Visit to a technical school that teaches mechatronics. They want one scale prototype of a tracked standing wheelchair. It must climb stairs on its tracks and raise its sitter to stand. They will show it at technical fairs and then use it in class. One is wanted this year, with no series behind it.

The sitter is always their 10 kg dummy, never a person. It measures 220 mm across the hips, 290 mm from knee to hip and 240 mm from sole to knee. An attendant steers from beside the machine.

**What it must do**
- Go up and down the school's indoor flight with the dummy seated: 170 mm risers, 283 mm goings, so 31 degrees.
- Travel at 0.15 m/s or more.
- Bring the dummy from sitting to standing within 20 s.
- Stop at one push by the attendant, and stay put on the flight.
- Take a 100 N hand load on an armrest, down or sideways, or forward on the headrest. The footplate carries the dummy.

**Limits**
- On the fair's plinth, with the dummy standing, it may take 850 mm by 520 mm, the attendant's hand control aside.
- On a landing it may be up to 1,100 mm long.
- Two people carry it: 25 kg at most without the dummy.
- 12 V, because the school's chargers are 12 V.
- Dry indoor use.

The school has hand tools, a drill press and a small lathe. A class should be able to take a track off and refit it without opening the body.

They can spend about 4,000 euros on materials, bought parts and outside work.

We are a general prototype shop. We weld, mill, print plastics, turn, cut and form sheet, and work wood. Our usual suppliers cast, mould, forge, extrude, cut gears, coat, and make circuit boards.

**Design reasoning**

**What the flight and the dummy ask**

Risers of 170 mm at 31 degrees put the stair edges 330 mm apart. The machine's plumb line must always fall between two edges that carry it. I budget 20 kg for the machine, but size the drive for 33 kg with the dummy, which leaves 3 kg for overrun.

It climbs backward and comes down forward, so the sitter always faces downstairs. Seated, I estimate that the plumb line meets the track 343 mm above the lowest end roller. That is 13 mm more than the edge spacing, which is too little.

**A track that folds at both ends**

A rigid track with this reach has end rollers 839 mm apart and is 889 mm long over its belts. It would not fit the 850 mm plinth, and it would drop through the whole 31 degrees at the top step. So each track has a fixed middle, a hinged nose 204 mm long between rollers, and a tail of 220 mm. Both fold 31 degrees below flat. The tail also stands up to 85 degrees for the plinth.

One long belt round such a track changes length as it folds. Round the front roller, hinge and nose end alone, it would go slack by about 12 mm at 45 degrees of lift. Instead, nose and tail have their own belts, and two 6 mm transfer belts at each hinge pass the drive on. Tilting then alters no belt's length. All are HTD 8M belts, bought and slit, with twin 23 mm belts in each wide lane.

Acetal rails and skids back the belts against stair edges. The rollers are printed in PA12, because cutting eight toothed pulleys from metal would eat into the 4,000 euros. The plates are 3 mm and 2.5 mm 6061, laser cut and screwed to tapped bars.

**Pulling 33 kg uphill**

The slope takes 33 × 9.81 × sin 31° = 167 N, or 83 N a track. I add 28 N for rubbing on the slide rails, which makes 111 N.

A worm gearmotor gives 2.7 N m at 80 rpm. Through 42:18 spur gears that is 6.3 N m, and I count on 6. At the 48.4 mm pitch radius of the 38-tooth wheel it pulls 124 N. Speed is 80 × 18/42 × 304 mm = 10.4 m/min, or 0.17 m/s.

Gearmotors hung outside the wheel brackets would add at least 36 mm a side and bring the 456 mm width to 528 mm or more, so they sit inside the base walls. The 12 mm shaft is 42CrMo4 and runs in two 6001 bearings. A bent bracket steadies its thin outer end. The bracket's oversize holes let it find the shaft before it is tightened.

**Folding nose and tail**

A bought actuator with its motor alongside, like the one for the lift, stands 60 mm above its own axis, next to the sitter's feet. I build slim ones, with a 25 mm gearmotor in line with an M8 screw. Its 0.37 N m gives 450 N at 3.4 mm/s, and the screw locks itself.

With the nose flat the arm is 67 mm, so 30 N m. With the tail flat it is 52 mm, so 23 N m, against an estimated 17 N m on the first step. Upright, the tail has only 27 mm and 12 N m, but there it lifts only itself. Hall switches under the barrel stop the nut at both ends.

**One push stands the dummy up**

Separate drives at knee and hip would need a second motor and control to keep them in step. One actuator at the knee and two bent links to the backrest do the same job for less. By their geometry the backrest's lean changes by about 6 degrees on the way up.

Seated, the dummy asks 98 N × 0.19 m = 19 N m. Seat, backrest and armrests add roughly 9. The bought 800 N actuator works on an arm of 64 mm seated and 56 mm standing, which gives 51 and 45 N m. Its 100 mm stroke at 6.5 mm/s takes 15 s. Springs on the links' tails help.

The links run 146 mm from the middle to clear the 244 mm seat. Lowered, they lie where upright tails stand, so logic gates on the board block either move into the other.

**Shells under a leaning hand**

The base is welded from 20 × 20 × 1.2 mm steel tube and 1.5 mm walls. Everything that the lift raises is mostly 1 mm 5052 sheet, with thicker ribs and lugs at the hinges, to save weight where it costs torque.

- Headrest: at its upper edge, 100 N acts 130 mm above the backrest's top edge. The 39 × 5 mm stem sees 13,000 / 162 = 80 MPa.
- Armrest, pressed down: 100 N at 345 mm puts 1.2 kN on a stop pin 28 mm from the pivot, so a 3 mm plate backs the slot.
- Armrest, pulled sideways: 100 N at 300 mm bends its 10 mm stud to 310 MPa, and at the very tip to 357 MPa. The stud is therefore quenched and tempered 42CrMo4.

**Making just one**

Press or mould tools cannot pay for themselves on one machine. Flat parts are laser cut, curved skins are rolled, and the weldments are painted afterward. Hinge bores are reamed in line after welding, and the bronze bushes' flanges are faced to the fork as measured. Printed rollers have their bearing seats bored to size.

**Power and the stop button**

A 12 V, 7 Ah sealed lead battery lies low in the base behind a 20 A fuse. The joystick gives the motors one group at a time; the largest, the tracks, peaks at 18 A.

The worm can run back, so each track motor has a spring-applied brake of 0.12 N m against 0.035 from the slope. The stop button, behind the headrest, opens one loop that feeds the motor relay and both brakes. The controller cannot override it. The leads of the nose and tail actuators end in plugs on the rear cover.

**Assembly and service**

The lift and track drives go into the painted base first. Each track's inner half is built on the bench, where the endless belts are looped on from the inside outward before the axles are screwed. Seat, backrest and links are pinned on. The track halves follow, then drive wheels, outer plates and, last, the wheel brackets. Armrests, pads, battery and rear cover finish it. For service, a track comes off in the reverse order, and its two actuator leads unplug with the body shut.

**Check against the brief**

- Flight with the dummy: to be tested. Pull has 12% in hand, or 5% should the machine reach its 25 kg limit (124 N against 118), and the plumb line 13 mm. A slumping dummy could use that up, so the noses must grow, within the plinth's spare 95 mm and their actuators' strength. The seat leans 31 degrees forward there and has no belt, so the dummy must be strapped in: a lap and a chest belt must be added.
- Speed: met, 0.17 m/s at rated load against 0.15.
- Standing up: 15 s of the 20 allowed, by calculation. Nothing braces the dummy's knees or chest, so whether it stays upright is to be tested. It also needs a padded knee rest.
- Stop and hold: the brakes have over three times the torque needed, but the smooth belts' grip on the stair edges is to be tested. Friction alone takes tan 31° = 0.60, so the belts need cleats, and to let them pass, more than the 2 mm now between main and nose belts and the 5 mm between the upright tails' belts and motors.
- Hand loads: missed sideways when standing and forward on the headrest, perhaps also down on an armrest's tip, else to be tested. The stud and the stop's slot are strong enough by calculation. The headrest's stem sees 80 MPa beside its weld and the stop pin about 110 MPa where it leaves the backrest, which its 6061-T6 takes if it isn't welded there, and a push on the headrest's upper edge puts about 360 N on each link, whose ends lie 47 mm out of line. Beside a weld 5052 may yield at 65 MPa, so the stem must be 8 mm thick: 13,000 / 416 = 31 MPa. The links may bend to 360 × 47 / 50 = 338 MPa, more at their threads, and need thicker rods. Their upper pins and the levers share that bending and are still to be checked. Pressed down at its tip, an armrest may put 100 × 305 / 56 = 545 N on one link, so all of these must be sized for that. Whether the empty, standing machine tips under 100 N at the headrest is to be tested, once its centre of mass is worked out: 100 × 1.03 = 103 N m asks for it 0.46 m behind the nose's end rollers. Pulled sideways at an armrest, it tips even with the dummy: 100 × 0.75 = 75 N m against 33 × 9.81 × 0.195 = 63 N m. Standing needs hold-downs on the plinth, and fold-out stays elsewhere. Empty, it may need them seated too: 100 × 0.46 = 46 N m against 23 × 9.81 × 0.195 = 44 N m.
- Footplate under the dummy: to be tested.
- Dummy's size: met standing, with 252 mm between the armrests, 294 mm from knee to hip and 237 mm of height from the footplate's heel to the knee axis, of which a 240 mm shin that leans with the leg panel takes 234. Seated, the padded seat lifts its knees and the feet hang clear of the footplate. That stays open: it needs a foot block that comes out for standing, unless the school, still to be asked, lets them hang.
- Plinth: met, about 755 × 456 mm of 850 × 520 with the tails upright.
- Landing: met, 967 mm of 1,100 with the tails flat.
- Mass: to be weighed. The budget is 20 kg, but a rough sum of the parts comes nearer 23, before these changes. The sum must be redone with them, against the 25 kg limit.
- 12 V and track removal: met. Battery and motors are all 12 V, and a track's screws, wheel clip and plugs lie outside the body.
- Dry indoor use and steering from beside: met, with painted steelwork and a hand control on a lead.
- Cost: not costed. A priced parts list must be held against the 4,000 euros before release. Laser-cut flats, printed rollers, slit belts and a single lift drive serve it.

Weak spots:
- Only the outer of each track's two main belts runs on a rail, and between the road and rear rollers neither has any backing. A stair edge sinks in there, by an estimated 6 mm, and raises the belt pull sharply, which the 12% in hand doesn't count. Rails must back both belts and bridge that gap.
- At the motors' peak each transfer belt carries 124 N of its 150, if the two at a hinge pull evenly. If they don't, the motors' current limit must come down.
- Loaded, the machine may tip backward from about 24 degrees. A tilt sensor therefore makes the controller refuse to climb nose first beyond 10 degrees.

I haven't yet drawn these changes into the model that follows, and I hold its release until all of them are in.

design.py (build123d, millimetres) builds the pieces and their assembly, and ends with product, the parts list, where each made piece names the folder of its shop programs. Its other words: bodies: what moves as one, the first standing still; joins: how the copies of a body hold; joints: a tree, each at 0 in the pose drawn; stops: copies that meet at the end of a range; loops: pins that close a linkage; couples: gears, screws, belts and cables; rolls: how it runs on the floor; springs: their two ends; cables: drawn only; order: each copy with the way it comes from, and how far; show: about six seconds of the product at work; along: threaded on before the wire is fixed; carries: the load of its use; yearly: how many are made in a year; spec: the ratings, loads, sizes and flows of such a product; drives: what moves each axis; tools: tool points with their payload. Part 1 of 4:

FILE: design.py
"""Tracked standing wheelchair, a scale prototype. x runs across, y to the rear, z up; pairs are (y, z) in the side view."""

from math import acos, asin, atan2, cos, degrees, dist, hypot, pi, radians, sin, sqrt, tan

from build123d import *


# ---------------------------------------------------------------- axes
NOSE_HINGE, TAIL_HINGE = (-156, 25), (259, 25)
WHEEL = (125, 128.7)  # its height suits an 848 mm belt
KNEE, SEAT_LENGTH, SEAT_ANGLE = (0, 342), 294, 80
BACK_ANGLE, LEG_ANGLE, FOOT_ANGLE, TAIL_ANGLE = 69, 77, 170, 85
STAIR_ANGLE = 31  # it climbs tail first and comes down nose first, the sitter facing downstairs
NOSE_RANGE, TAIL_RANGE = (-STAIR_ANGLE, 45), (-TAIL_ANGLE - STAIR_ANGLE, 0)  # both fold below flat to carry it over the top step
TAIL_CLEAR = -17  # from here down a tail is clear of the lowered links
ARM_PIVOT, ARM_LOW, ARM_SWING = (126, 6), 0, 110  # along and before the backrest's axis; lowest angle; swing
ARM_POSE = {-1: 0, 1: 5}
LINK_FOOT, LINK_HEAD = (72, 296), (100, 565)  # the left link mirrors the right
LIFT_FOOT, LIFT_LEVER = (125, 92), (72.5, -28.5)  # the lift's whole 100 mm stroke is the knee's range

# ---------------------------------------------------------------- stock and threads
SKIN, WALL, RIB, PLATE, THICK_PLATE = 0.8, 1.5, 2, 3, 5
SHELL, THIN_PLATE, PAD = 1, 2.5, 3  # seat, backrest and armrests are aluminium sheet
TUBE, TUBE_CORNER, TUBE_WALL, SEAT_TUBE_WALL = 20, 2, 1.2, 1.5
PITCH = {3: 0.5, 4: 0.7, 5: 0.8, 6: 1, 8: 1.25}
CLEAR, COUNTERSINK = {3: 3.4, 4: 4.5, 6: 6.6, 8: 8.4}, 6.8  # clearance holes; the countersink of an M3
EDGE, PLAY, TIGHT, SEAM = 0.4, 0.05, 0.03, 0.2  # lead-in chamfer, running fit, press fit, root gap of a weld
SEAT_FIT, SHAFT_FIT = {"608": 0.04, "6001": 0.015}, 0.006  # bearing seats are this much tight
BEARING = {"608": (8, 12.5, 22, 7), "6001": (12, 17.1, 28, 8)}  # bore, inner ring, outside, width
CLIP = {6: (12, 0.7), 8: (16, 1), 9: (18.5, 1.1)}  # DIN 6799 by groove: outside, thickness
CLINCH_HOLE = 5.4  # for an M4 self-clinching nut
KEY, KEYWAY, HUB_KEYWAY = 4, 3.98, 4.06  # DIN 6885 on a 12 mm shaft: P9 in the shaft, D10 in the hub
KEY_SEAT, KEY_TOP = 3.5, 7.8  # the keyways' floor and roof, from the axis

# ---------------------------------------------------------------- tracks
TRACK_X, SPAN = 165, 64  # centre of a track; room between its plates
GUSSET_IN = SPAN / 2 + PLATE
GUSSET_OUT = GUSSET_IN + PLATE
CHEEK_OUT = SPAN / 2 + THIN_PLATE
PLATE_LOW, PLATE_HIGH, PLATE_ENDS = 8, 46, (-80, 232)
FRONT_ROLLER, ROAD_ROLLER, REAR_ROLLER = (-104, 25), (115, 25), (187, 25)
BAR, BAR_THREAD = 8, 12
FRONT_BARS = [(-68, 37), (-46, 37), (-68, 15), (-46, 15)]
FOOT_BARS = [(86, 37), (150, 37)]
BRACKET_BAR, REAR_BARS = (63, 25), [(223, 36), (223, 15)]
MIDDLE_BARS = [(25, 37), (10, 15)]
TENSION_TRAVEL, END_TRAVEL = 4, 2  # slots that tension the belts: at the front gussets; at the front, rear and end rollers
RAIL_ENDS, RAIL_SOLE, RAIL_RAMP, RAIL_WIDTH, RAIL_EYE = (-82, 95), 6.6, (10, 2.5), 10, 7  # a slide rail backs the main belt on a stair's edge
RAIL_BARS = [*FRONT_BARS[2:], MIDDLE_BARS[1], BRACKET_BAR]
SECTION_RAIL, SECTION_RAIL_ENDS, SECTION_RAIL_EYE = (5, 14), (17, 20), 6.3  # one inside each nose and tail belt: width, depth; ends from the rollers
SKID_ROOM, SKID_REACH, SKID_TOP = 24, 16.5, 42  # skids back the transfer belts between their rollers
FRONT_SKID, SKID_SCREWS = 10, [((NOSE_HINGE[0] + FRONT_ROLLER[0]) / 2, z) for z in (14, 36)]
ADJUSTER_HUB, ADJUSTER_THROW, ADJUSTER_ARC, ADJUSTER_HOOK = 6, 3, 24, (20, 3)  # snail cams set the end rollers by 1 mm each way
GUSSET_SCREW = (-120, 52)  # it ends in its nut, short of the transfer belt's lane
HINGE_R, TOWER_R, EAR_R = 17, 14, 10
SECTION_LOW, SECTION_HIGH = -14, 19
# drop: the screw's axis under the pivot; shift: how much longer the yoke is, and extra the barrel; signals: where switches trip between the ends
SECTION = {"Nose": dict(length=204, ear=(253, 56), pivot=(-142, 93), drop=8.5, shift=0, extra=0, range=NOSE_RANGE, signals=(0,)),
           "Tail": dict(length=220, ear=(279, 62), pivot=(230, 76), drop=-11, shift=30, extra=15, range=TAIL_RANGE,
                        signals=(-TAIL_ANGLE, TAIL_CLEAR))}
SECTION_BAR, END_BAR, HINGE_BAR = (56, 8), (-31, 12), (28, 12)  # from the hinge, from the end roller; the nose's third bar
NOSE_DOUBLER, DOUBLER_NOTCH, DOUBLER_HOLE, EAR_WASHER = 70, (34, 2), (26, -8), (20, 4.3, 1.25)
SPARE_HOLE, SPARE_HOLES = 3, [(43, -5), (81, -5), (99, 11), (118, -5), (137, 11), (156, -5)]
MAIN_SPARE_HOLES = [(-8, 24), (-8, 39), (40, 22), (45, 39)]
AXLE, AXLE_COLLAR, ROLLER_SEAT = 8, 10, 20  # the bearings stand this far from the middle
ROLLER_D, RIM_D, RIM_IN, RIM_OUT, ROLLER_BORE = 37.7, 48, 23.6, 27.1, 19
HINGE_BUSH = dict(bore=8, seat=11, length=2.9, flange=14, thick=2)
BRACKET_BUSH = dict(bore=6, seat=9, length=4, flange=12, thick=1.5)
BRACKET_RISE, BRACKET_LEG, BRACKET_TAB, BRACKET_EDGES, BRACKET_TIP = 22, 48, 71, (17, 40), 11
BRACKET_FLOAT, BRACKET_WASHER = 2, (15, 4.3, 1.25)  # the bracket shifts so far each way to line its bush up with the shaft

# HTD 8M belts and pulleys
BELT_PITCH, PITCH_LINE, BELT_BACK = 8, 0.686, 2.72
TOOTH_R, TOOTH_HIGH, TOOTH_FILLET, GROOVE_R, GROOVE_DEEP, FLANK = 2.59, 3.38, 0.76, 2.7, 3.6, 0.3  # ISO 13050 H8M
BELT_WIDTH, BELT_GAP, TRANSFER_WIDTH, TRANSFER_LANE = 23, 0.6, 6, 27.5  # a transfer belt on each side of each hinge
ROLLER_TEETH, WHEEL_TEETH, TOOTHED_WIDTH = 18, 38, 63.2
GUIDE_D, GUIDE_WIDTH, ROLLER_HOLLOW = 45.5, 1, (32, 17)  # rings that keep each belt in its lane; the hollow's diameter and half length
WHEEL_X, WHEEL_WIDTH, WHEEL_DISH = 140, 68, (76, 14)
WHEEL_HOLLOW, WHEEL_HUB, WHEEL_WEB, WHEEL_SPOKES = 82, 26, 3, 6  # open to the inner side

# ---------------------------------------------------------------- track drives
MODULE, GEAR_TEETH, PINION_TEETH, BACKLASH, GEAR_WIDTH = 1.5, 42, 18, 0.12, 12
PINION = (WHEEL[0], WHEEL[1] + MODULE * (GEAR_TEETH + PINION_TEETH) / 2)
PINION_HUB, HUB_FILLET, MOTOR_SHAFT, PINION_PIN = (20, 7), 0.8, 8, 3
SHAFT, SHAFT_X, JOURNAL, GEAR_X, COLLAR = 12, (87, 228), 6, 90, (16, 2)
HOUSING_X, HOUSING_D, HOUSING_BORE, HOUSING_FLANGE, HOUSING_BOLTS = (104, 138), 34, 24, (58, 6), 24
HOUSING_HOLE, COLLAR_BORE, MOTOR_SPACER = HOUSING_D + 0.1, 12.1, (8, 5)
JOURNAL_PLAY, JOURNAL_FILLET = 0.1, 2  # the play lets the journal lie a degree askew in its bush
SHAFT_COLLAR, KEY_LENGTH = 15, {"Gear": 10, "Wheel": 45}
GEAR_HOLES = (16, 18.5, 6)  # diameter, radius, number
GEARBOX_X, GEARBOX, DRIVE_MOTOR = 85, (80, 58, 36), (44, 68)
GEARBOX_BOLTS = [(up, side * 22) for up in (-10, 40) for side in (-1, 1)]
GEARBOX_TOP, GEARBOX_PILOT, BRAKE, DRIVE_TABS = 56, (32, 1.5), (37, 32), (5, 6)  # the tabs: to each side, and under the top
CASE_WALL, CASE_ROOM, CASE_PEG, CASE_PEGS = 1.6, 35, 5, [(15, side * 26) for side in (-1, 1)]
PEG_HOLE, PEG_FLOAT = 5.1, 1  # the wall has a round hole for the case's first peg, and for the second a slot so much longer that points at it

# ---------------------------------------------------------------- section actuators; lengths run from the nose's pivot
SECTION_MOTOR = (25, 52)  # a stock gearmotor in line with the screw; its end stands out behind the can
MOTOR_BOSS, MOTOR_SCREWS, MOTOR_THREAD, MOTOR_TABS = (7, 2.5), [(0, -8.5), (0, 8.5)], 4.5, 2
D_SHAFT, D_FLAT, D_LENGTH, D_FLAT_LENGTH = 4, 1.5, 10, 6
CAN_D, CAN_RIM, CAN_HALF, CAN_BOSS, CAN_PORT, CAN_SCREWS, CAN_THREAD = 33, (36, 3), 28.5, 29, 26, [(-8, -7), (8, -7)], 7
YOKE_HALF, YOKE_TAIL, YOKE_FACE = 34.7, {"Nose": -14, "Tail": -9}, 21.5
HALL_LEAD, LEAD_HOLE, LEAD_HOLE_AT = 2.4, 4, (-8, 19)  # the switches' lead passes through a grommet in the yoke's web
CAP_WALL, CAP_ROOM, CAP_DUCT, CAP_SKIRT = 1.4, (22, 3.5), 15, {"Nose": 9, "Tail": 25}  # a cap covers the gearmotor's tabs and grips the lead
SPOUT, SPOUT_SLIT, SPOUT_CLOCK, CABLE_TIE = (8, 25), (1, 5), 25, (2.5, 1, 4)  # the lead leaves inward and so many degrees up
TRUNNION_END = GUSSET_OUT + HINGE_BUSH["thick"] + 0.2
BLOCK_END, BLOCK_WIDTH, BLOCK_LOW, BLOCK_HIGH, SET_SCREW_AT = 45, 26, -13, 15, 37
SET_SCREW, SET_SEAT = 6, 4.1  # the set screw's length; it is flush when it bears on the floor of its blind seat in the barrel
THRUST_AT, THRUST_SEAT, THRUST_SHOULDER, HEAD_ROOM = 25.5, 21.99, 19, 6  # a 608 takes the screw's thrust
BARREL_D, BARREL_BORE, FLANGE_AT, FLANGE, NECK_D, BARREL_END = 22, 13, 128, (39, 4), 24, 141
GLAND, GLAND_BOSS, GLAND_PILOT, GLAND_BOLTS = (42, 5), (16, 5), 1.5, 16
SLEEVE, SLEEVE_AT = (24, 24), FLANGE_AT + SECTION["Tail"]["extra"] - 26
LEAD_SCREW, SCREW_START, SCREW_COLLAR, SOCKET_DEPTH, CHIP_ROOM, THREAD_START = 8, 23.2, (10, 2), 5.5, 2, 36.5
NUT, NUT_SOCKET, OVERRUN = (12.8, 16.5), 4, 1.5  # the switches stop the nut so far short of the gland and of the screw's collar
MAGNET, MAGNETS_AT, MAGNET_FLOOR, MAGNET_REACH = (3, 1.5), (3.4, 7, 10.6), 4.7, 2.6  # a row in the nut's underside holds a switch for 12 mm
HALL_SWITCH, SWITCH_GROOVE, GROOVE_ENDS = (1.5, 4, 3), (5, 2.5), (34, 137)  # under the barrel
ROD_D, ROD_WALL = 10, 0.8
ROD_LEAD_IN = (1.5, 15)  # ISO 3601-2, length and angle: it opens the wiper as the gland goes on, and then lies in the eye
WIPER_CORD, WIPER_GROOVE, WIPER_AT = 1.5, (12.5, 2), 5  # an O-ring in the gland
EYE, EYE_BACK, EYE_SOCKET, EYE_PIN = 12, 18, 10, 3

# ---------------------------------------------------------------- base
BASE_HALF, BASE_LOW, BASE_TOP, BASE_REAR = 112, 70, 303, 232
BASE_IN = BASE_HALF - WALL
FOOT_X = TRACK_X - GUSSET_OUT
FRONT_TUBE, MIDDLE_TUBE, REAR_TUBE, KNEE_TUBE = (-48, 60), (116, 60), (222, 60), (22, 290)
POST_X, POST_CAP, BUFFER, BUFFER_SHIMS = BASE_IN - TUBE / 2, 6, (20, 15, 18), 2  # washers set the buffers just under the lowered seat
FENDER_CENTRE, FENDER_R, FENDER_X = (100, 92), 168, 120.8
FRONT_FENDER, REAR_FENDER = (95, 72), (212, 110)  # inner corners
DOUBLER = [(95, 77), (95, 129), (51, 179), (2, 178), (-29, 122), (-40, 77)]
TIE_PLATE = dict(at=(16, 193), length=56, width=18, slot=6, angle=-8)
HOOP_CENTRE, HOOP_R, HOOP_WIDTH, HOOP_ARC, HOOP_SCREWS, HOOP_SPARE = (88, 282), 64, 14, (-14, 112), (-6, 12), (71, 81)
WALL_WINDOW = [(-48, 90), (80, 90), (80, 243), (10, 218), (-40, 150)]
CHEEK_WINDOW = [(-112, -12), (-22, -12), (-22, -46), (-112, -31)]  # in the wall, under the leg cheek
FENDER_WINDOW = [(87, 92), (87, 126), (47, 171), (7, 170), (-21, 120), (-28, 92)]  # under the doubler
LUG_WINDOW, TRAY_WINDOW = (42, (-22, 298)), (56, 44)
CABLE, CABLE_X, CABLE_CLIPS = 4.8, 130, (-20, 50)
NOSE_BOW, NOSE_BOW_END = (-86, 121), -42  # slack in the nose's lead, which the nose takes up as it folds down
CABLE_Z, WALL_CLIP, REAMER_HOLE = 84, (165, 78), 10  # the reamer reaches the lift's lugs through the walls
BATTERY, BATTERY_Y, TRAY, TRAY_LIP, TRAY_NOTCH = (151, 65, 94), 198, 1, 11, 80  # 12 V 7 Ah block
STRAP_WIDTH, STRAP_SCREW, STRAP_GAP, STRAP_PAD, STRAP_PAD_X = 20, 90, 2.9, (30, 4), 57  # the pads are squeezed by a good quarter
COVER_DEPTH, COVER_HALF, COVER_Z, COVER_T, COVER_SCREWS = 41, 88, (76, 300), 1, (100, 260)
BOARD, BOARD_RADIUS, BOARD_Z, BOARD_HOLES, STANDOFF = (160, 100, 1.6), 3, 240, [(x, y) for x in (-75, 0, 75) for y in (-45, 45)], 8
PANEL = dict(switch=(50, 176), fuse=(-50, 176), charge=(-20, 176), jack=(-20, 120), joystick=(-50, 120))
LEAD_SOCKETS, LEAD_PLUG = {"Nose": (73, 89), "Tail": (73, 113)}, 36  # each actuator's lead is plugged into the rear cover
PLUGS = {"right nose": (-60, -44), "right tail": (-38, -44), "stop": (-14, -40), "supply": (18, -38), "left tail": (36, -44), "left nose": (60, -44),
         "lift": (-38, -8), "right track": (-38, 26), "left track": (72, 26), "right brake": (-64, 44), "left brake": (64, 44),
         "joystick": (-36, 43)}  # sockets on the board

# ---------------------------------------------------------------- leg panel and footplate
PANEL_HALF, LEG_TOP, LEG_LENGTH, LEG_DEPTH, FOOT_DROP = 124, (-46, 318), 247, 58, 219
CHEEK_WAIST = (-190, -24)
FOOT_LENGTH, FOOT_TOE, FOOT_THICK, FOOT_BELLY = 83, 88, (28, 12), (38, 25, 120)  # heel and toe; where the sole turns, how deep, its radius
FOOT_RIBS = (-75, -25, 25, 75)
HEEL_STRIP = (0.5, 20)  # backs the leg panel where the sole presses on it: above the panel's end, depth
HEEL_TAB = 14  # ties the footplate's corners to the base walls
TONGUE_HALF, TONGUE_R, KNEE_LUG_X = 23.5, 31.5, 20

# ---------------------------------------------------------------- seat; along it from the knee, and toward the sitter
SEAT_HALF = 122
KNEE_R, HIP_R, CROWN = 33, 30, (135, 43, 600)
UNDERSIDE = [(60, 2, 60), (140, 28, 200), (232, 10, 60)]
SKIN_WRAP = (-102, -75)  # where the skin ends under knee and hip
KNEE_NOTCH, HIP_NOTCH, PAD_ENDS = (25.3, 8), (74.3, 262), (9, 257)
KNEE_SEAM, SIDE_SCREW = (76, 1), (50, 28)
SEAT_CLIPS = [(75, -6), (160, -6)]  # hold the stop button's cable
SEAT_TUBE_HALF = 108
SEAT_TUBE, LIFT_PIN, LIFT_SLEEVE, LIFT_EYE = (222, -4), 8, (12, 8.4), 20
HINGE_PIN, PIN_THREAD, RELIEF = 10, 14, (6.2, 2.5)
WELD_PLAY = 1  # what a welded size may be off by
PIN_BUSH = dict(bore=10, seat=13, length=3, flange=18, thick=2)  # the flange is faced to suit its fork as welded, 1 to 3 thick

# ---------------------------------------------------------------- backrest; along it from the hip, and toward the sitter
BACK_HALF, BACK_LOW, BACK_FACE, BACK_REAR = 120, 31.5, 36.5, -33
BACK_OUTLINE = [(BACK_HALF, 195, 400), (104, 268, 30), (75, 298, 12)]
BACK_TAPER, BACK_TOP_DEPTH = 215, 42
HEAD_OUTLINE = [(20, 301), (57, 301, 28), (83, 330, 36), (68, 418, 42), (0, 432)]
HEAD_DEPTH, STEM = 34, (39, 250, 385)
STOP_BRACKET, STOP_AT, BACK_CLIPS = (48, 36, 28), 335, (80, 195)  # the stop button stands behind the headrest
BARREL_HALF, BARREL_R, HIP_LUG_X, HIP_LUG_TOP = 72.5, 29.5, 69, 170
LEVER_X, LINK_X, LINK_D, LINK_BEND, LINK_EYE = 86, 146, 8, 146, (20, 12)
LEVER_END, LEVER_WINDOW = 97, (42, 46)  # the lever goes on through the backrest as a rib
BOSS, BOSS_HOUSING, TAIL_ROD, ROD_THREAD = (26, 24), (20, 88, LINK_X - 14.3), 82, 24
CENTRE_HOLE = (3, 2)
SPRING_FOOT, SPRING_X, SPRING_D, SPRING_WIRE, SPRING_SEAT = (190, 114), 133, 11.2, 1.4, 1
TAIL_GROOVE, TAIL_TIP = 6.4, 5  # the spring's upper loop hangs in a groove of the link's tail: its diameter, and the rod left beyond it

# ---------------------------------------------------------------- armrests; forward from the pivot, and up
ARM_GAP, ARM_WIDTH, FRICTION_WASHER = 4, 56, 2  # the gap to the seat outlasts the hip's float and the welds' error
ARM_X = SEAT_HALF + ARM_GAP
DISC_SPRING, DISC_FITTED = (16, 8.2, 0.9), 1.1  # DIN 2093 A 16, 1.25 high when free
ARM_HEEL, ARM_TOE, ARM_TIP, ARM_WRIST, ARM_SHOULDER = (-22, -90), (323, -90), (345, -27), (242, 2), (-34, 38, 30)
CAP_BACK, CAP_PEAK, CAP_LEAN = (246, 11), (319, 8), 18
ARM_HUB, ARM_BOSS, STUD_PILOT, BOSS_THREAD = 18, 18, 20, 15
STOP_PIN, STOP_PLAY, STOP_R, STOP_ANGLE = 10, 0.8, 28, -19
STOP_PLATE, STOP_PLATE_REAR = [(10, -11, 28), (31, -4, 8), (0, 0, 14)], (95, 51)  # its rounds; its ends up the armrest's rear wall

JOYSTICK_AT, JOYSTICK_TILT, JOYSTICK_CORD = (312, -120, 903), 21, (131, 0, 2.4)


# ================================================================ geometry
def polar(radius, angle, about=(0, 0)):
    return about[0] + radius * cos(radians(angle)), about[1] + radius * sin(radians(angle))


def heading(a, b):
    return degrees(atan2(b[1] - a[1], b[0] - a[0]))


def to_world(point, origin, angle):
    return polar(hypot(*point), angle + heading((0, 0), point), origin)


def to_local(point, origin, angle):
    return polar(dist(origin, point), heading(origin, point) - angle)


def on_line(a, b, x):
    return a[1] + (b[1] - a[1]) * (x - a[0]) / (b[0] - a[0])


def ring_of(radius, count):
    return [polar(radius, 360 * (k + 0.5) / count) for k in range(count)]


def run(a, b):
    """The straight from circle a to circle b. A circle is (x, y, r), passed anticlockwise, or clockwise if r < 0."""
    side = heading(a, b) + degrees(asin((a[2] - b[2]) / dist(a[:2], b[:2]))) - 90
    return polar(a[2], side, a), polar(b[2], side, b)


def corner(before, point, after, radius):
    """The circle that rounds a corner."""
    turn = (heading(point, after) - heading(before, point) + 180) % 360 - 180
    hand = 1 if turn > 0 else -1
    return (*polar(radius / cos(radians(turn / 2)), heading(before, point) + turn / 2 + 90 * hand, point), radius * hand)


def rounded(*points):
    """Corners (x, y) or (x, y, radius) as circles."""
    return [corner(points[k - 1], p, points[(k + 1) % len(points)], p[2]) if len(p) > 2 else p for k, p in enumerate(points)]


def straights(circles, closed=True):
    circles = [(*c, 0)[:3] for c in circles]
    return [run(a, b) for a, b in zip(circles, circles[1:] + circles[:closed])]


def course(circles, closed=True):
    """A wire of straights and arcs round the circles."""
    lines, edges = straights(circles, closed), []
    for (start, end), following in zip(lines, lines[1:] + (lines[:1] if closed else [None])):
        edges.append(Edge.make_line(start, end))
        if following and dist(end, following[0]) > 1e-6:
            edges.append(Edge.make_tangent_arc(end, Vector(end) - Vector(start), following[0]))
    return Wire(edges)


def outline(*circles):
    face = Face(course(circles))
    return face if face.normal_at().Z > 0 else -face


def inset(circles, by):
    """An anticlockwise course, so much further in; sharp corners and ends stay."""
    return [(c[0], c[1], c[2] - by) if len(c) > 2 else c for c in circles]


def both_sides(half):
    return half + [(-p[0], *p[1:]) for p in reversed(half) if p[0]]


def prism(face, start, end, plane=Plane.XY):
    return Solid.extrude(plane.offset(start) * face, plane.z_dir * (end - start))


def formed(circles, thickness, start, end, within=None, plane=Plane.XY):
    """Sheet bent along a course and lying to its left, from start to end across; its edges are cut square along a body."""
    path = plane.offset(start) * course(circles, closed=False)
    faces = [Face.extrude(edge, plane.z_dir * (end - start)) for edge in path.edges()]
    skin = Shell(faces if within is None else [part for face in faces if (kept := face & within) for part in kept.faces()])
    first = min(skin.faces(), key=lambda face: face.distance_to(faces[0].center()))
    left = plane.z_dir.cross(path.tangent_at(0))
    return Solid.thicken(skin, thickness if first.normal_at().dot(left) > 0 else -thickness)


def half_section(*points):
    """A turned piece's section, as (diameter, z)."""
    return Plane.XZ * outline(*[(d / 2, z) for d, z in points])


def step(d, z, out, chamfer=EDGE):
    """A shaft's end of diameter d at z with its lead-in, in the order of rising z; out is the way that it faces."""
    return [(d, z - out * chamfer), (d - 2 * chamfer, z)][::out]


def mouth(d, z, out, chamfer=EDGE):
    """A bore's mouth with its lead-in, in the order of falling z."""
    return [(d + 2 * chamfer, z), (d, z - out * chamfer)][::out]


def groove(shaft, size, z):
    """The groove for a DIN 6799 clip that lies from z up."""
    return [(shaft, z), (size, z), (size, z + CLIP[size][1] + PLAY), (shaft, z + CLIP[size][1] + PLAY)]


def drilled(at, along, d, depth):
    """A drilled hole with its point."""
    return Plane(at, z_dir=along) * Solid.revolve(half_section((0, -1), (d, -1), (d, depth), (0, depth + 0.3 * d)), 360, Axis.Z)


def tapped(at, along, size, depth):
    """A blind thread, drilled three pitches deeper."""
    core, floor = size - PITCH[size], depth + 3 * PITCH[size]
    section = half_section((0, -1), (size, -1), (size, depth), (core, depth), (core, floor), (0, floor + 0.3 * core))
    return Plane(at, z_dir=along) * Solid.revolve(section, 360, Axis.Z)


def through(at, along, d, depth):
    return Solid.make_cylinder(d / 2, depth, Plane(at, z_dir=along))


def holes(d, *places):
    """Round holes in the open sketch."""
    with Locations(*places):
        Circle(d / 2, mode=Mode.SUBTRACT)


def slots(travel, *places):
    """Slots for M4 screws in the open sketch, along its x."""
    with Locations(*places):
        SlotCenterToCenter(travel, CLEAR[4], mode=Mode.SUBTRACT)


def cut(*bodies):
    add(list(bodies), mode=Mode.SUBTRACT)


def gear_outline(teeth):
    """Involute teeth of 20 degrees, the first on +x."""
    pitch = MODULE * teeth / 2
    base, root, tip = pitch * cos(radians(20)), pitch - 1.25 * MODULE, pitch + MODULE
    involute = lambda r: degrees(tan(acos(min(base / r, 1))) - acos(min(base / r, 1)))
    half = lambda r: 90 / teeth - degrees(BACKLASH / 2 / pitch) + involute(pitch) - involute(r)
    radii, edges = [root + (tip - root) * k / 5 for k in range(6)], []
    for at in [360 * k / teeth for k in range(teeth)]:
        up, down = [polar(r, at - half(r)) for r in radii], [polar(r, at + half(r)) for r in reversed(radii)]
        edges += [Edge.make_spline([Vector(p) for p in up]), Edge.make_three_point_arc(up[-1], polar(tip, at), down[0]),
                  Edge.make_spline([Vector(p) for p in down]),
                  Edge.make_three_point_arc(down[-1], polar(root, at + 180 / teeth), polar(root, at + 360 / teeth - half(root)))]
    return Face(Wire(edges))


def bearing_seat(size):
    return BEARING[size][2] - SEAT_FIT[size], BEARING[size][3]


def pitch_radius(teeth):
    return teeth * BELT_PITCH / 2 / pi


def pulley_radius(teeth):
    return round(pitch_radius(teeth) - PITCH_LINE, 2)


def pulley_outline(teeth):
    """HTD grooves that flare into round tips, the first on +x."""
    outside = pulley_radius(teeth)
    middle = outside - GROOVE_DEEP + GROOVE_R
    tip = 2 * middle * sin(pi / 2 / teeth) - GROOVE_R - PLAY
    return outline(*[circle for k in range(teeth) for circle in ((*polar(middle, 360 * k / teeth), -GROOVE_R),
                                                                 (*polar(outside - tip, 360 * (k + 0.5) / teeth), tip))])


def belt_teeth(pulleys, first):
    """The middles of a belt's teeth; the first lies so far along the lower run."""
    lines, legs = straights(pulleys), []
    for (start, end), following, pulley in zip(lines, lines[1:] + lines[:1], pulleys[1:] + pulleys[:1]):
        wrap = (heading(pulley, following[0]) - heading(pulley, end)) % 360
        legs += [(dist(start, end), start, heading(start, end), 0), (radians(wrap) * pulley[2], pulley, heading(pulley, end), pulley[2])]
    length, sunk, places = sum(leg[0] for leg in legs), PITCH_LINE + TOOTH_HIGH - TOOTH_R - PLAY, []
    count = round(length / BELT_PITCH)
    for along in [(first + k * length / count) % length for k in range(count)]:
        for size, origin, angle, radius in legs:
            if along < size:
                places.append(polar(radius - sunk, angle + degrees(along / radius), origin) if radius else polar(sunk, angle + 90,
                        polar(along, angle, origin)))
                break
            along -= size
    return places


# ================================================================ sizes that follow
HIP = polar(SEAT_LENGTH, SEAT_ANGLE, KNEE)
FOOT_RAKE = tan(radians(FOOT_ANGLE - 90 - LEG_ANGLE))
FOOT = to_world((-FOOT_DROP, 0), LEG_TOP, LEG_ANGLE)
LINK_LENGTH, LINK_ANGLE = dist(LINK_FOOT, LINK_HEAD), heading(LINK_FOOT, LINK_HEAD)
LIFT_HEAD = to_world(LIFT_LEVER, KNEE, SEAT_ANGLE)
LIFT_SHUT = dist(LIFT_FOOT, to_world(LIFT_LEVER, KNEE, 0))
SPRING_HEAD = polar(-TAIL_ROD, LINK_ANGLE, LINK_FOOT)
SMALL = pitch_radius(ROLLER_TEETH)
WHEEL_FLOOR = WHEEL_X + WHEEL_WIDTH - WHEEL_DISH[1]
JOURNAL_AT = WHEEL_FLOOR + 5
KEY_X = {"Gear": GEAR_X + GEAR_WIDTH / 2, "Wheel": (WHEEL_X + WHEEL_FLOOR) / 2}
LINK_EYE_X = LEVER_X + THICK_PLATE + 2
ARM_SEAT = ARM_X - FRICTION_WASHER
STUDS = {"Link pin": dict(collar=(14, 2), length=LINK_EYE[1] + 2.3, threads=(15, 12)),
         "Arm stud": dict(collar=(0, 0), length=STUD_PILOT + ARM_WIDTH + FRICTION_WASHER + 1, threads=(12, 16))}
BACK_TOP = BACK_OUTLINE[-1][1]
MOTOR_FACE = YOKE_FACE - PLATE
MOTOR_END = MOTOR_FACE - SECTION_MOTOR[1]
BARREL_START = THRUST_AT + BEARING["608"][3]
LIFT_PIN_HALF = KNEE_NOTCH[0] + PLATE + WELD_PLAY
CLIP_HIGH = CABLE_X - FENDER_X - SKIN
STOP_CABLE_X = KNEE_NOTCH[0] + PLATE + CLIP_HIGH


def first_tooth(y):
    """All belts are timed as if they were one along the floor."""
    return (FRONT_ROLLER[0] - y) % BELT_PITCH


def two_pulleys(apart):
    return [(0, 0, SMALL), (apart, 0, SMALL)]


BELTS = {"Main": ([(*FRONT_ROLLER, SMALL), (*REAR_ROLLER, SMALL), (*WHEEL, pitch_radius(WHEEL_TEETH))], 0, BELT_WIDTH),
         "Nose": (two_pulleys(SECTION["Nose"]["length"]), -first_tooth(NOSE_HINGE[0]), BELT_WIDTH),
         "Tail": (two_pulleys(SECTION["Tail"]["length"]), first_tooth(TAIL_HINGE[0] + radians(TAIL_ANGLE) * SMALL), BELT_WIDTH),
         "Front transfer": (two_pulleys(FRONT_ROLLER[0] - NOSE_HINGE[0]), first_tooth(NOSE_HINGE[0]), TRANSFER_WIDTH),
         "Rear transfer": (two_pulleys(TAIL_HINGE[0] - REAR_ROLLER[0]), first_tooth(REAR_ROLLER[0]), TRANSFER_WIDTH)}


def ear_pin(kind, lifted=0):
    along, up = SECTION[kind]["ear"]
    return to_world((along, -up), NOSE_HINGE, 180 - lifted) if kind == "Nose" else to_world((along, up), TAIL_HINGE, TAIL_ANGLE + lifted)


def reach(kind, lifted=0):
    """Where an actuator's eye lies along its screw."""
    return sqrt(dist(SECTION[kind]["pivot"], ear_pin(kind, lifted)) ** 2 - SECTION[kind]["drop"] ** 2) - SECTION[kind]["shift"]


def nut_stop(kind):
    return BARREL_END + SECTION[kind]["extra"] - GLAND_PILOT


def rod_length(kind):
    return round(reach(kind, SECTION[kind]["range"][0]) - EYE_BACK + EYE_SOCKET - nut_stop(kind) + NUT_SOCKET + OVERRUN)


def nut_place(kind, lifted=0):
    """The nut's rear face in its barrel."""
    return reach(kind, lifted) - EYE_BACK + EYE_SOCKET - rod_length(kind) + NUT_SOCKET - NUT[1]


def switch_places(kind):
    """The front switch trips ahead of the magnets, the others behind them."""
    lowest, highest = SECTION[kind]["range"]
    return [nut_place(kind, lowest) + MAGNETS_AT[-1] + MAGNET_REACH,
            *[nut_place(kind, lifted) + MAGNETS_AT[0] - MAGNET_REACH for lifted in (*SECTION[kind]["signals"], highest)]]


def spout_at(kind):
    return MOTOR_END + CAP_SKIRT[kind] - SPOUT[0] / 2 - 0.5


def section_bars(kind):
    return [SECTION_BAR, (SECTION[kind]["length"] + END_BAR[0], END_BAR[1])] + [HINGE_BAR] * (kind == "Nose")


def leg(along, before):
    return to_world((along, before), LEG_TOP, LEG_ANGLE)


def fender_point(y=None, z=None, way=1):
    cy, cz = FENDER_CENTRE
    return (y, cz + sqrt(FENDER_R ** 2 - (y - cy) ** 2)) if z is None else (cy + way * sqrt(FENDER_R ** 2 - (z - cz) ** 2), z)


HOUSING_SCREWS = [polar(HOUSING_BOLTS, angle) for angle in (0, 120, 240)]
HOUSING_NUTS = [to_world(at, WHEEL, 90) for at in HOUSING_SCREWS]
GLAND_SCREWS = [polar(GLAND_BOLTS, angle) for angle in (30, 150, 270)]
GLAND_SPARE = [polar(GLAND_BOLTS, angle) for angle in (90, 210, 330)]
HOOP_HOLES = [polar(HOOP_R - HOOP_WIDTH / 2, angle, HOOP_CENTRE) for angle in HOOP_SCREWS]
ARM_STOP = polar(STOP_R, 180 - ARM_LOW - STOP_ANGLE - BACK_ANGLE, ARM_PIVOT)


# ================================================================ track frames
def make_main_plate():
    (front, rear), low, high = PLATE_ENDS, PLATE_LOW, PLATE_HIGH
    with BuildPart() as plate:
        with BuildSketch():
            add(outline(*rounded((front, low, 3), (rear, low, 3), (rear, high, 3), (front, high, 3))))
            holes(CLEAR[4], *FRONT_BARS, *MIDDLE_BARS, *FOOT_BARS, *REAR_BARS, BRACKET_BAR, ROAD_ROLLER)
            slots(END_TRAVEL, REAR_ROLLER)
            holes(SPARE_HOLE, *MAIN_SPARE_HOLES)
        extrude(amount=PLATE)
    return plate.part


def make_front_gusset():
    pivot, end = SECTION["Nose"]["pivot"], FRONT_BARS[1][0] + 11
    waist, knee = (pivot[0] - 9, 54), (FRONT_ROLLER[0] - 4, PLATE_HIGH)
    with BuildPart() as gusset:
        with BuildSketch():
            add(outline((*NOSE_HINGE, HINGE_R), (end - 4, PLATE_LOW + 4, 4), (end - 4, PLATE_HIGH - 4, 4), (knee[0] + 8, knee[1] + 14, -14),
                        (*pivot, TOWER_R), (waist[0] - 22, waist[1] + 6, -20)))
            slots(TENSION_TRAVEL, *FRONT_BARS)
            slots(END_TRAVEL, FRONT_ROLLER)
            holes(CLEAR[4], NOSE_HINGE, GUSSET_SCREW)
            holes(CLEAR[3], *SKID_SCREWS)
            holes(HINGE_BUSH["seat"], pivot)
        extrude(amount=PLATE)
    return gusset.part


def make_rear_gusset():
    pivot, end = SECTION["Tail"]["pivot"], WHEEL[0] - BRACKET_TAB
    with BuildPart() as gusset:
        with BuildSketch():
            add(outline((end + 3, PLATE_LOW + 3, 3), (*TAIL_HINGE, HINGE_R), (*pivot, TOWER_R), (REAR_ROLLER[0] - 12, PLATE_HIGH + 14, -14),
                        (end + 3, PLATE_HIGH - 3, 3)))
            holes(CLEAR[4], *FOOT_BARS, *REAR_BARS, BRACKET_BAR, ROAD_ROLLER, TAIL_HINGE)
            slots(END_TRAVEL, REAR_ROLLER)
            holes(HINGE_BUSH["seat"], pivot)
        extrude(amount=PLATE)
    return gusset.part


def section_plate(kind):
    length, ear = SECTION[kind]["length"], SECTION[kind]["ear"]
    with BuildPart() as plate:
        with BuildSketch():
            add(outline((0, 0, -SECTION_LOW), (length + 8, SECTION_LOW + 5, 5), (*ear, EAR_R), (length - 12, SECTION_HIGH + 8, -8),
                        (8, SECTION_HIGH - 12, 12)))
            holes(HINGE_BUSH["seat"], (0, 0))
            slots(END_TRAVEL, (length, 0))
            holes(CLEAR[4], ear, *section_bars(kind))
            holes(SPARE_HOLE, *SPARE_HOLES)
        extrude(amount=THIN_PLATE)
    return plate.part


def make_nose_plate():
    return section_plate("Nose")


def make_tail_plate():
    return section_plate("Tail")


def make_nose_doubler():
    (notch, waist), start = DOUBLER_NOTCH, HINGE_R + 1
    with BuildPart() as doubler:
        with BuildSketch():
            add(outline(*rounded((start, SECTION_LOW, 2), (notch, SECTION_LOW, 3), (notch, waist, 4), (NOSE_DOUBLER, waist, 4),
                                 (NOSE_DOUBLER, SECTION_HIGH, 4), (HINGE_BAR[0] - 3, SECTION_HIGH, 4), (start, HINGE_BAR[1] - 3, 4))))
            holes(CLEAR[4], SECTION_BAR, HINGE_BAR)
            holes(SPARE_HOLE, DOUBLER_HOLE)
        extrude(amount=THIN_PLATE)
    return doubler.part


def make_slide_rail():
    (front, rear), (ramp, rise) = RAIL_ENDS, RAIL_RAMP
    top = RAIL_BARS[0][1] + RAIL_EYE
    with BuildPart() as rail:
        with BuildSketch():
            add(outline(*rounded((front, RAIL_SOLE + rise, 1), (front + ramp, RAIL_SOLE, 20), (rear - ramp, RAIL_SOLE, 20), (rear, RAIL_SOLE + rise, 1),
                                 (BRACKET_BAR[0], BRACKET_BAR[1] + RAIL_EYE + 2, RAIL_EYE), (BRACKET_BAR[0] - 20, top, RAIL_EYE),
                                 (RAIL_BARS[0][0] - 5, top, 4))))
            holes(BAR - PLAY, *RAIL_BARS)
        extrude(amount=RAIL_WIDTH)
    return rail.part


def section_rail(kind):
    (width, depth), (ramp, rise), eye = SECTION_RAIL, RAIL_RAMP, SECTION_RAIL_EYE
    start, end, sole = SECTION_RAIL_ENDS[0], SECTION[kind]["length"] - SECTION_RAIL_ENDS[1], RAIL_SOLE - TAIL_HINGE[1]
    near, far, top = *section_bars(kind)[:2], sole + depth
    with BuildPart() as rail:
        with BuildSketch():
            add(outline(*rounded((start, sole + rise, 1), (start + ramp, sole, 20), (end - ramp, sole, 20), (end, sole + rise, 1), (far[0] + eye - 1.5, top, 10),
                                 (far[0] + eye, far[1] + eye, eye - 0.5), (far[0] - eye, far[1] + eye, eye - 0.5), (far[0] - eye - 3, top, 6),
                                 (near[0] + eye + 3, top, 6), (near[0] + eye, near[1] + eye, eye - 0.5), (near[0] - eye, near[1] + eye, eye - 0.5),
                                 (near[0] - eye - 3, top, 6), (start + ramp, top, 6))))
            holes(BAR - PLAY, near, far)
        extrude(amount=width)
    return rail.part


def make_nose_rail():
    return section_rail("Nose")


def make_tail_rail():
    return section_rail("Tail")


def skid_outline(front, rear):
    """An hourglass between two rollers, with its sole at the height of the slide rails'."""
    left, right = front[0] + SKID_REACH, rear[0] - SKID_REACH
    return Face(Wire([Edge.make_line((left, RAIL_SOLE), (right, RAIL_SOLE)),
                      Edge.make_three_point_arc((right, RAIL_SOLE), (rear[0] - SKID_ROOM, rear[1]), (right - 1, SKID_TOP)),
                      Edge.make_line((right - 1, SKID_TOP), (left + 1, SKID_TOP)),
                      Edge.make_three_point_arc((left + 1, SKID_TOP), (front[0] + SKID_ROOM, front[1]), (left, RAIL_SOLE))]))


def skid(front, rear, width, d, places):
    with BuildPart() as shoe:
        with BuildSketch() as shape:
            add(skid_outline(front, rear))
            fillet(shape.vertices(), 1)
            holes(d, *places)
        extrude(amount=width)
    return shoe.part


def make_front_skid():
    return skid(NOSE_HINGE, FRONT_ROLLER, FRONT_SKID, 3, SKID_SCREWS)


def make_rear_skid():
    return skid(REAR_ROLLER, TAIL_HINGE, TRANSFER_WIDTH, BAR - PLAY, REAR_BARS)


def make_belt_adjuster():
    """A snail cam, clamped on the end axle's screw; x points to the bar that it bears on."""
    centre, (hook_at, hook) = (0, ADJUSTER_THROW), ADJUSTER_HOOK
    radius = dist(centre, (hypot(*END_BAR), 0)) - BAR / 2
    tips = [(*polar(radius - 2, way * ADJUSTER_ARC - degrees(ADJUSTER_THROW / radius), centre), 2) for way in (-1, 1)]
    with BuildPart() as cam:
        with BuildSketch():
            add(outline((0, 0, ADJUSTER_HUB), *tips))
            add(Face(Wire([Edge.make_three_point_arc(*(rim := [polar(radius, heading(centre, p), centre) for p in (tips[0], (radius, 0), tips[1])])),
                           *Wire.make_polygon([rim[2], tips[1][:2], tips[0][:2], rim[0]], close=False).edges()])))
            holes(4.1, (0, 0))
            holes(hook, (hook_at, 0))
        extrude(amount=PLATE)
    return cam.part


def make_wheel_bracket():
    (low, high), foot = BRACKET_EDGES, WHEEL[0] - BRACKET_BAR[0]
    inner, outer, face = PLATE, PLATE + THIN_PLATE, BRACKET_RISE - THIN_PLATE
    hat = rounded((-BRACKET_TAB, 0), (-BRACKET_LEG + THIN_PLATE, 0, outer), (-BRACKET_LEG + THIN_PLATE, face, inner),
                  (BRACKET_LEG - THIN_PLATE, face, inner), (BRACKET_LEG - THIN_PLATE, 0, outer), (BRACKET_TAB, 0))
    shoulder = BRACKET_LEG - 2 * outer
    with BuildPart() as bracket:
        add(formed(hat, THIN_PLATE, -high, -low, plane=Plane.XZ))
        with BuildSketch(Plane.XY.offset(face)):
            add(outline((-shoulder, high), (shoulder, high), (0, WHEEL[1], BRACKET_TIP)))
        extrude(amount=THIN_PLATE)
        cut(through((0, WHEEL[1], 0), (0, 0, 1), BRACKET_BUSH["seat"], BRACKET_RISE))
        with BuildSketch(), Locations((-foot, BRACKET_BAR[1]), (foot, BRACKET_BAR[1])):
            Circle(CLEAR[4] / 2 + BRACKET_FLOAT)
        extrude(amount=THIN_PLATE, mode=Mode.SUBTRACT)
    return bracket.part


def end_threads(length, size=4, depth=BAR_THREAD):
    return [tapped((0, 0, way * length / 2), (0, 0, -way), size, depth) for way in (-1, 1)]


def make_square_bar():
    with BuildPart() as bar:
        Box(BAR, BAR, SPAN)
        cut(*end_threads(SPAN))
    return bar.part


def make_round_bar():
    with BuildPart() as bar:
        Cylinder(BAR / 2, SPAN)
        cut(*end_threads(SPAN))
    return bar.part


def plain_pin(d, length, size, depth):
    with BuildPart() as pin:
        revolve(half_section((0, -length / 2), *step(d - PLAY, -length / 2, -1), *step(d - PLAY, length / 2, 1), (0, length / 2)), Axis.Z)
        cut(*end_threads(length, size, depth))
    return pin.part


def make_cross_pin():
    return plain_pin(AXLE, SPAN, 4, BAR_THREAD)


def axle(length):
    seat = ROLLER_SEAT + BEARING["608"][3]
    half = [(AXLE_COLLAR, ROLLER_SEAT), (AXLE + SHAFT_FIT, ROLLER_SEAT), (AXLE + SHAFT_FIT, seat), (AXLE - PLAY, seat + 1),
            *step(AXLE - PLAY, length / 2, 1), (0, length / 2)]
    with BuildPart() as shaft:
        revolve(half_section(*[(d, -z) for d, z in reversed(half)], *half), Axis.Z)
        cut(*end_threads(length))
    return shaft.part


def make_short_axle():
    return axle(SPAN)


def make_long_axle():
    return axle(2 * GUSSET_IN)


def make_end_axle():
    return axle(SPAN - 2 * PLATE)


def roller_section(outside):
    """A hollow roller from the half of its outside, with a 608 seat in each end."""
    seat, _ = bearing_seat("608")
    inside = [*mouth(seat, outside[-1][1], 1), (seat, ROLLER_SEAT), (ROLLER_BORE, ROLLER_SEAT), (ROLLER_BORE, ROLLER_HOLLOW[1]), ROLLER_HOLLOW]
    return half_section(*[(d, -z) for d, z in reversed(outside + inside)], *outside, *inside)


def make_idler_roller():
    with BuildPart() as roller:
        revolve(roller_section([(ROLLER_D, RIM_IN), (RIM_D, RIM_IN), *step(RIM_D, RIM_OUT, 1)]), Axis.Z)
    return roller.part

def make_toothed_roller():
    lane = TRANSFER_WIDTH + 0.2
    wide = 2 * (TRANSFER_LANE - GUIDE_WIDTH) - lane
    with BuildPart() as roller:
        revolve(roller_section([(GUIDE_D, TOOTHED_WIDTH / 2)]), Axis.Z)
        for middle, width in ((0, wide), (-TRANSFER_LANE, lane), (TRANSFER_LANE, lane)):
            with BuildSketch(Plane.XY.offset(middle - width / 2)):
                Circle(GUIDE_D)
                add(pulley_outline(ROLLER_TEETH), mode=Mode.SUBTRACT)
            extrude(amount=width, mode=Mode.SUBTRACT)
    return roller.part


def bush(bore, seat, length, flange, thick):
    """The flange lies under z = 0."""
    with BuildPart() as sleeve:
        revolve(half_section((flange, -thick), (flange, 0), (seat + TIGHT, 0), *step(seat + TIGHT, length, 1, 0.3), (bore, length),
                             *mouth(bore, -thick, -1, 0.3)), Axis.Z)
    return sleeve.part


def make_hinge_bush():
    return bush(**HINGE_BUSH)


def make_bracket_bush():
    return bush(**BRACKET_BUSH)


def make_pin_bush():
    return bush(**PIN_BUSH)


def belt(kind):
    pulleys, first, width = BELTS[kind]
    apart, teeth = hypot(TOOTH_R + TOOTH_FILLET, FLANK), []
    for before, tooth, after in zip(*[belt_teeth(pulleys, first + k * apart) for k in (-1, 0, 1)]):
        roots = [(*polar(apart, heading(tooth, toward), tooth), TOOTH_FILLET) for toward in (before, after)]
        teeth += [roots[0], (*tooth, -TOOTH_R), roots[1]]
    with BuildPart() as band:
        with BuildSketch():
            add(outline(*inset(pulleys, PITCH_LINE - PLAY - BELT_BACK)))
            add(outline(*teeth), mode=Mode.SUBTRACT)
        extrude(amount=width / 2, both=True)
    return band.part


# ================================================================ track drives; z runs outward from the middle of the chair
def keyway(length):
    return Solid.make_box(KEY_TOP, HUB_KEYWAY, length, Plane((0, -HUB_KEYWAY / 2, 0)))


def make_drive_wheel():
    dish, floor, half = WHEEL_DISH[0], WHEEL_FLOOR - WHEEL_X, HUB_KEYWAY / 2
    with BuildPart() as wheel:
        extrude(pulley_outline(WHEEL_TEETH), WHEEL_WIDTH, dir=(0, 0, 1))
        revolve(half_section((0, WHEEL_WIDTH), *mouth(dish, WHEEL_WIDTH, 1, 1), (dish, floor), (SHAFT, floor), *mouth(SHAFT, 0, -1, 1), (0, 0)), Axis.Z,
                mode=Mode.SUBTRACT)
        with BuildSketch():
            Circle(WHEEL_HOLLOW / 2)
            holes(WHEEL_HUB, (0, 0))
            with PolarLocations(WHEEL_HOLLOW / 2, WHEEL_SPOKES):
                Rectangle(WHEEL_HOLLOW, WHEEL_WEB, mode=Mode.SUBTRACT)
        extrude(amount=floor - WHEEL_WEB, mode=Mode.SUBTRACT)
        lead_in = prism(outline(*both_sides([(half + 1, 0), (half, 2)])), 0, KEY_TOP, Plane.YZ)
        cut(keyway(WHEEL_WIDTH), lead_in)
    return wheel.part


def make_drive_shaft():
    (start, end), (near, far), width = SHAFT_X, HOUSING_X, BEARING["6001"][3]
    slip, tight, shoulder = SHAFT - 0.02, SHAFT + SHAFT_FIT, JOURNAL_AT
    with BuildPart() as shaft:
        revolve(half_section((0, start), *step(slip, start, -1), *groove(slip, 9, GEAR_X - CLIP[9][1] - PLAY), (slip, near - 1), (tight, near),
                             (tight, near + width), (SHAFT_COLLAR, near + width), (SHAFT_COLLAR, far - width), (tight, far - width), (tight, far),
                             (slip, far + 1), *groove(slip, 9, WHEEL_FLOOR), *step(slip, shoulder, 1), (JOURNAL - JOURNAL_PLAY, shoulder),
                             *step(JOURNAL - JOURNAL_PLAY, end, 1), (0, end)), Axis.Z)
        fillet(shaft.edges().filter_by(GeomType.CIRCLE).filter_by_position(Axis.Z, shoulder, shoulder).sort_by(SortBy.RADIUS)[0], JOURNAL_FILLET)
        for name, at in KEY_X.items():
            with BuildSketch(Plane((KEY_SEAT, 0, at), x_dir=(0, 0, 1), z_dir=(1, 0, 0))):
                SlotOverall(KEY_LENGTH[name], KEYWAY)
            extrude(amount=KEY, mode=Mode.SUBTRACT)
    return shaft.part


def make_shaft_collar():
    with BuildPart() as collar:
        with BuildSketch():
            Circle(COLLAR[0] / 2)
            holes(COLLAR_BORE, (0, 0))
        extrude(amount=COLLAR[1])
    return collar.part


def make_bearing_housing():
    (near, far), (flange, thick), (seat, width) = HOUSING_X, HOUSING_FLANGE, bearing_seat("6001")
    with BuildPart() as housing:
        revolve(half_section(*step(HOUSING_D, near, -1), (HOUSING_D, BASE_HALF), (flange, BASE_HALF), *step(flange, BASE_HALF + thick, 1),
                             (HOUSING_D, BASE_HALF + thick), *step(HOUSING_D, far, 1), *mouth(seat, far, 1), (seat, far - width),
                             (HOUSING_BORE, far - width),
                             (HOUSING_BORE, near + width), (seat, near + width), *mouth(seat, near, -1)), Axis.Z)
        cut(*[through((*at, BASE_HALF), (0, 0, 1), CLEAR[4], thick) for at in HOUSING_SCREWS])
    return housing.part


def make_drive_gear():
    with BuildPart() as gear:
        with BuildSketch():
            add(gear_outline(GEAR_TEETH))
            holes(SHAFT, (0, 0))
            holes(GEAR_HOLES[0], *ring_of(*GEAR_HOLES[1:]))
        extrude(amount=GEAR_WIDTH)
        cut(keyway(GEAR_WIDTH))
    return gear.part


def make_drive_pinion():
    hub, length = PINION_HUB
    with BuildPart() as pinion:
        extrude(gear_outline(PINION_TEETH), GEAR_WIDTH, dir=(0, 0, 1))
        add(through((0, 0, GEAR_WIDTH), (0, 0, 1), hub, length))
        fillet(pinion.edges().filter_by(GeomType.CIRCLE).filter_by(lambda edge: abs(edge.radius - hub / 2) < 0.01).sort_by(Axis.Z)[0], HUB_FILLET)
        cut(through((0, 0, 0), (0, 0, 1), MOTOR_SHAFT, GEAR_WIDTH + length),
            through((-hub / 2, 0, GEAR_WIDTH + length / 2), (1, 0, 0), PINION_PIN - 0.02, hub))
    return pinion.part


def spacer(d, bore, length):
    with BuildPart() as sleeve:
        with BuildSketch():
            Circle(d / 2)
            holes(bore, (0, 0))
        extrude(amount=length)
    return sleeve.part


def make_motor_spacer():
    return spacer(*MOTOR_SPACER, BASE_IN - GEARBOX_X)


def make_gear_case():
    """Shuts the gears in against the wall, and sets their centres: two pegs in the wall, a bore on the gearbox's pilot. x points up from the pinion."""
    deep, post = BASE_IN - GEARBOX_X - SEAM, MOTOR_SPACER[0] / 2 + 2
    rim = [(WHEEL[1] - PINION[1], 0, CASE_ROOM + CASE_WALL), *[(*at, post + 0.5) for at in GEARBOX_BOLTS[2:]]]
    with BuildPart() as case:
        extrude(outline(*rim), deep, dir=(0, 0, 1))
        with BuildSketch(Plane.XY.offset(CASE_WALL)):
            add(outline(*inset(rim, CASE_WALL)))
            holes(2 * post, *GEARBOX_BOLTS)
            holes(CASE_PEG + 3, *CASE_PEGS)
        extrude(amount=deep, mode=Mode.SUBTRACT)
        with Locations(*CASE_PEGS):
            add(Solid.revolve(half_section((0, deep), (CASE_PEG, deep), *step(CASE_PEG, deep + WALL, 1), (0, deep + WALL)), 360, Axis.Z))
        cut(through((0, 0, 0), (0, 0, 1), GEARBOX_PILOT[0] + 0.1, CASE_WALL),
            *[through((*at, 0), (0, 0, 1), MOTOR_SPACER[0] - PLAY, deep) for at in GEARBOX_BOLTS])
    return case.part


# ================================================================ section actuators; the yoke, trunnions and can have x along the screw and z across, the rest z along it
def yoke(kind):
    drop, face, tail = SECTION[kind]["drop"], YOKE_FACE + SECTION[kind]["shift"], YOKE_TAIL[kind]
    bend = rounded((tail, -YOKE_HALF), (face, -YOKE_HALF, 2 * PLATE), (face, YOKE_HALF, 2 * PLATE), (tail, YOKE_HALF))
    low, high, root = BLOCK_LOW - drop, BLOCK_HIGH - drop, face - 4 * PLATE
    with BuildPart() as fork:
        if kind == "Nose":
            add(formed(bend, PLATE, -high, -low, plane=Plane.XZ))
        else:  # the tail's arms taper to a round about the pivot
            arms = outline((0, 0, -tail - 0.5), (root, low), (face + 1, low), (face + 1, high), (root, high))
            add(formed(bend, PLATE, -high - 1, -tail, prism(arms, -SPAN, SPAN), Plane.XZ))
        cut(*[through((face, LEAD_HOLE_AT[0] - drop, way * LEAD_HOLE_AT[1]), (-1, 0, 0), LEAD_HOLE, PLATE) for way in (-1, 1)])
        cut(through((0, 0, -YOKE_HALF), (0, 0, 1), AXLE, 2 * YOKE_HALF), through((0, -drop, 0), (1, 0, 0), MOTOR_BOSS[0], face),
            *[through((0, -drop, across), (1, 0, 0), CLEAR[3], face) for _, across in MOTOR_SCREWS])
        if kind == "Nose":
            with Locations(*[Plane((*at, -YOKE_HALF), z_dir=(0, 0, -1)) for at in CAN_SCREWS]):
                CounterSinkHole(CLEAR[3] / 2, COUNTERSINK / 2, PLATE, 90)
    return fork.part


def make_yoke():
    return yoke("Nose")


def make_tail_yoke():
    return yoke("Tail")


def make_trunnion():
    start = YOKE_HALF - PLATE
    with BuildPart() as trunnion:
        revolve(half_section((4, start), (AXLE - PLAY, start), *step(AXLE - PLAY, TRUNNION_END, 1), (4, TRUNNION_END)), Axis.Z)
    return trunnion.part


def make_yoke_block():
    with BuildPart() as block:
        with BuildSketch(Plane.XY.offset(YOKE_FACE)):
            with Locations(((BLOCK_LOW + BLOCK_HIGH) / 2, 0)):
                Rectangle(BLOCK_HIGH - BLOCK_LOW, BLOCK_WIDTH)
            holes(THRUST_SHOULDER, (0, 0))
            holes(HEAD_ROOM, *MOTOR_SCREWS)
        extrude(amount=BLOCK_END - YOKE_FACE)
        revolve(half_section((0, BLOCK_END), *mouth(THRUST_SEAT, BLOCK_END, 1, 0.3), (THRUST_SEAT, THRUST_AT), (0, THRUST_AT)), Axis.Z, mode=Mode.SUBTRACT)
        cut(through((0, 0, SET_SCREW_AT), (1, 0, 0), 4, BLOCK_HIGH))
    return block.part


def can_blank():
    (rim, wide), foot = CAN_RIM, PLATE - YOKE_HALF
    return half_section((0, foot), (CAN_BOSS, foot), (CAN_BOSS, -CAN_HALF), (rim, -CAN_HALF), (rim, wide - CAN_HALF), (CAN_D, wide - CAN_HALF),
                        (CAN_D, CAN_HALF - wide), (rim, CAN_HALF - wide), (rim, CAN_HALF), (0, CAN_HALF))


def make_motor_can():
    """Shields the nose's gearmotor from the sitter's feet."""
    with BuildPart() as can:
        revolve(can_blank(), Axis.Z)
        cut(through((-CAN_D, -SECTION["Nose"]["drop"], 0), (1, 0, 0), CAN_PORT, 2 * CAN_D))
        cut(*[tapped((*at, PLATE - YOKE_HALF), (0, 0, 1), 3, CAN_THREAD) for at in CAN_SCREWS])
    return can.part


def motor_cap(kind):
    """x points along the spout. The lead's cores reach the tabs through the duct under the spout, the switches' lead through the one opposite."""
    (room, deep), (spout, reach_out), (slit, slit_length), bore = CAP_ROOM, SPOUT, SPOUT_SLIT, SECTION_MOTOR[0] + 0.1
    floor, rim, small = MOTOR_END - deep, MOTOR_END + CAP_SKIRT[kind], -(bore + HALL_LEAD) / 2
    with BuildPart() as cap:
        with BuildSketch(Plane.XY.offset(floor - CAP_WALL)):
            add(outline((0, 0, bore / 2 + CAP_WALL), (CAP_DUCT, 0, spout / 2 + 0.5)))
            add(outline((0, 0, bore / 2 + CAP_WALL), (small, 0, HALL_LEAD / 2 + CAP_WALL + 0.2)))
        extrude(amount=rim - floor + CAP_WALL)
        add(through((CAP_DUCT, 0, spout_at(kind)), (1, 0, 0), spout, reach_out - CAP_DUCT))
        revolve(half_section((0, rim), *mouth(bore, rim, 1), (bore, MOTOR_END), (room, MOTOR_END), (room, floor), (0, floor)), Axis.Z, mode=Mode.SUBTRACT)
        for at, wide, top in ((CAP_DUCT, CABLE + 0.6, rim - CAP_WALL), (small, HALL_LEAD + 0.4, rim)):
            with BuildSketch(Plane.XY.offset(floor)), Locations((at / 2, 0)):
                SlotCenterToCenter(abs(at), wide)
            extrude(amount=top - floor, mode=Mode.SUBTRACT)
        cut(through((CAP_DUCT, 0, spout_at(kind)), (1, 0, 0), CABLE, reach_out))
        with Locations((reach_out, 0, spout_at(kind))):
            Box(2 * slit_length, slit, 2 * spout, mode=Mode.SUBTRACT)
    return cap.part


def make_nose_cap():
    return motor_cap("Nose")


def make_tail_cap():
    return motor_cap("Tail")


def switch_groove(kind):
    """Its middle and length."""
    start, end = GROOVE_ENDS[0], GROOVE_ENDS[1] + SECTION[kind]["extra"]
    return (start + end) / 2, end - start
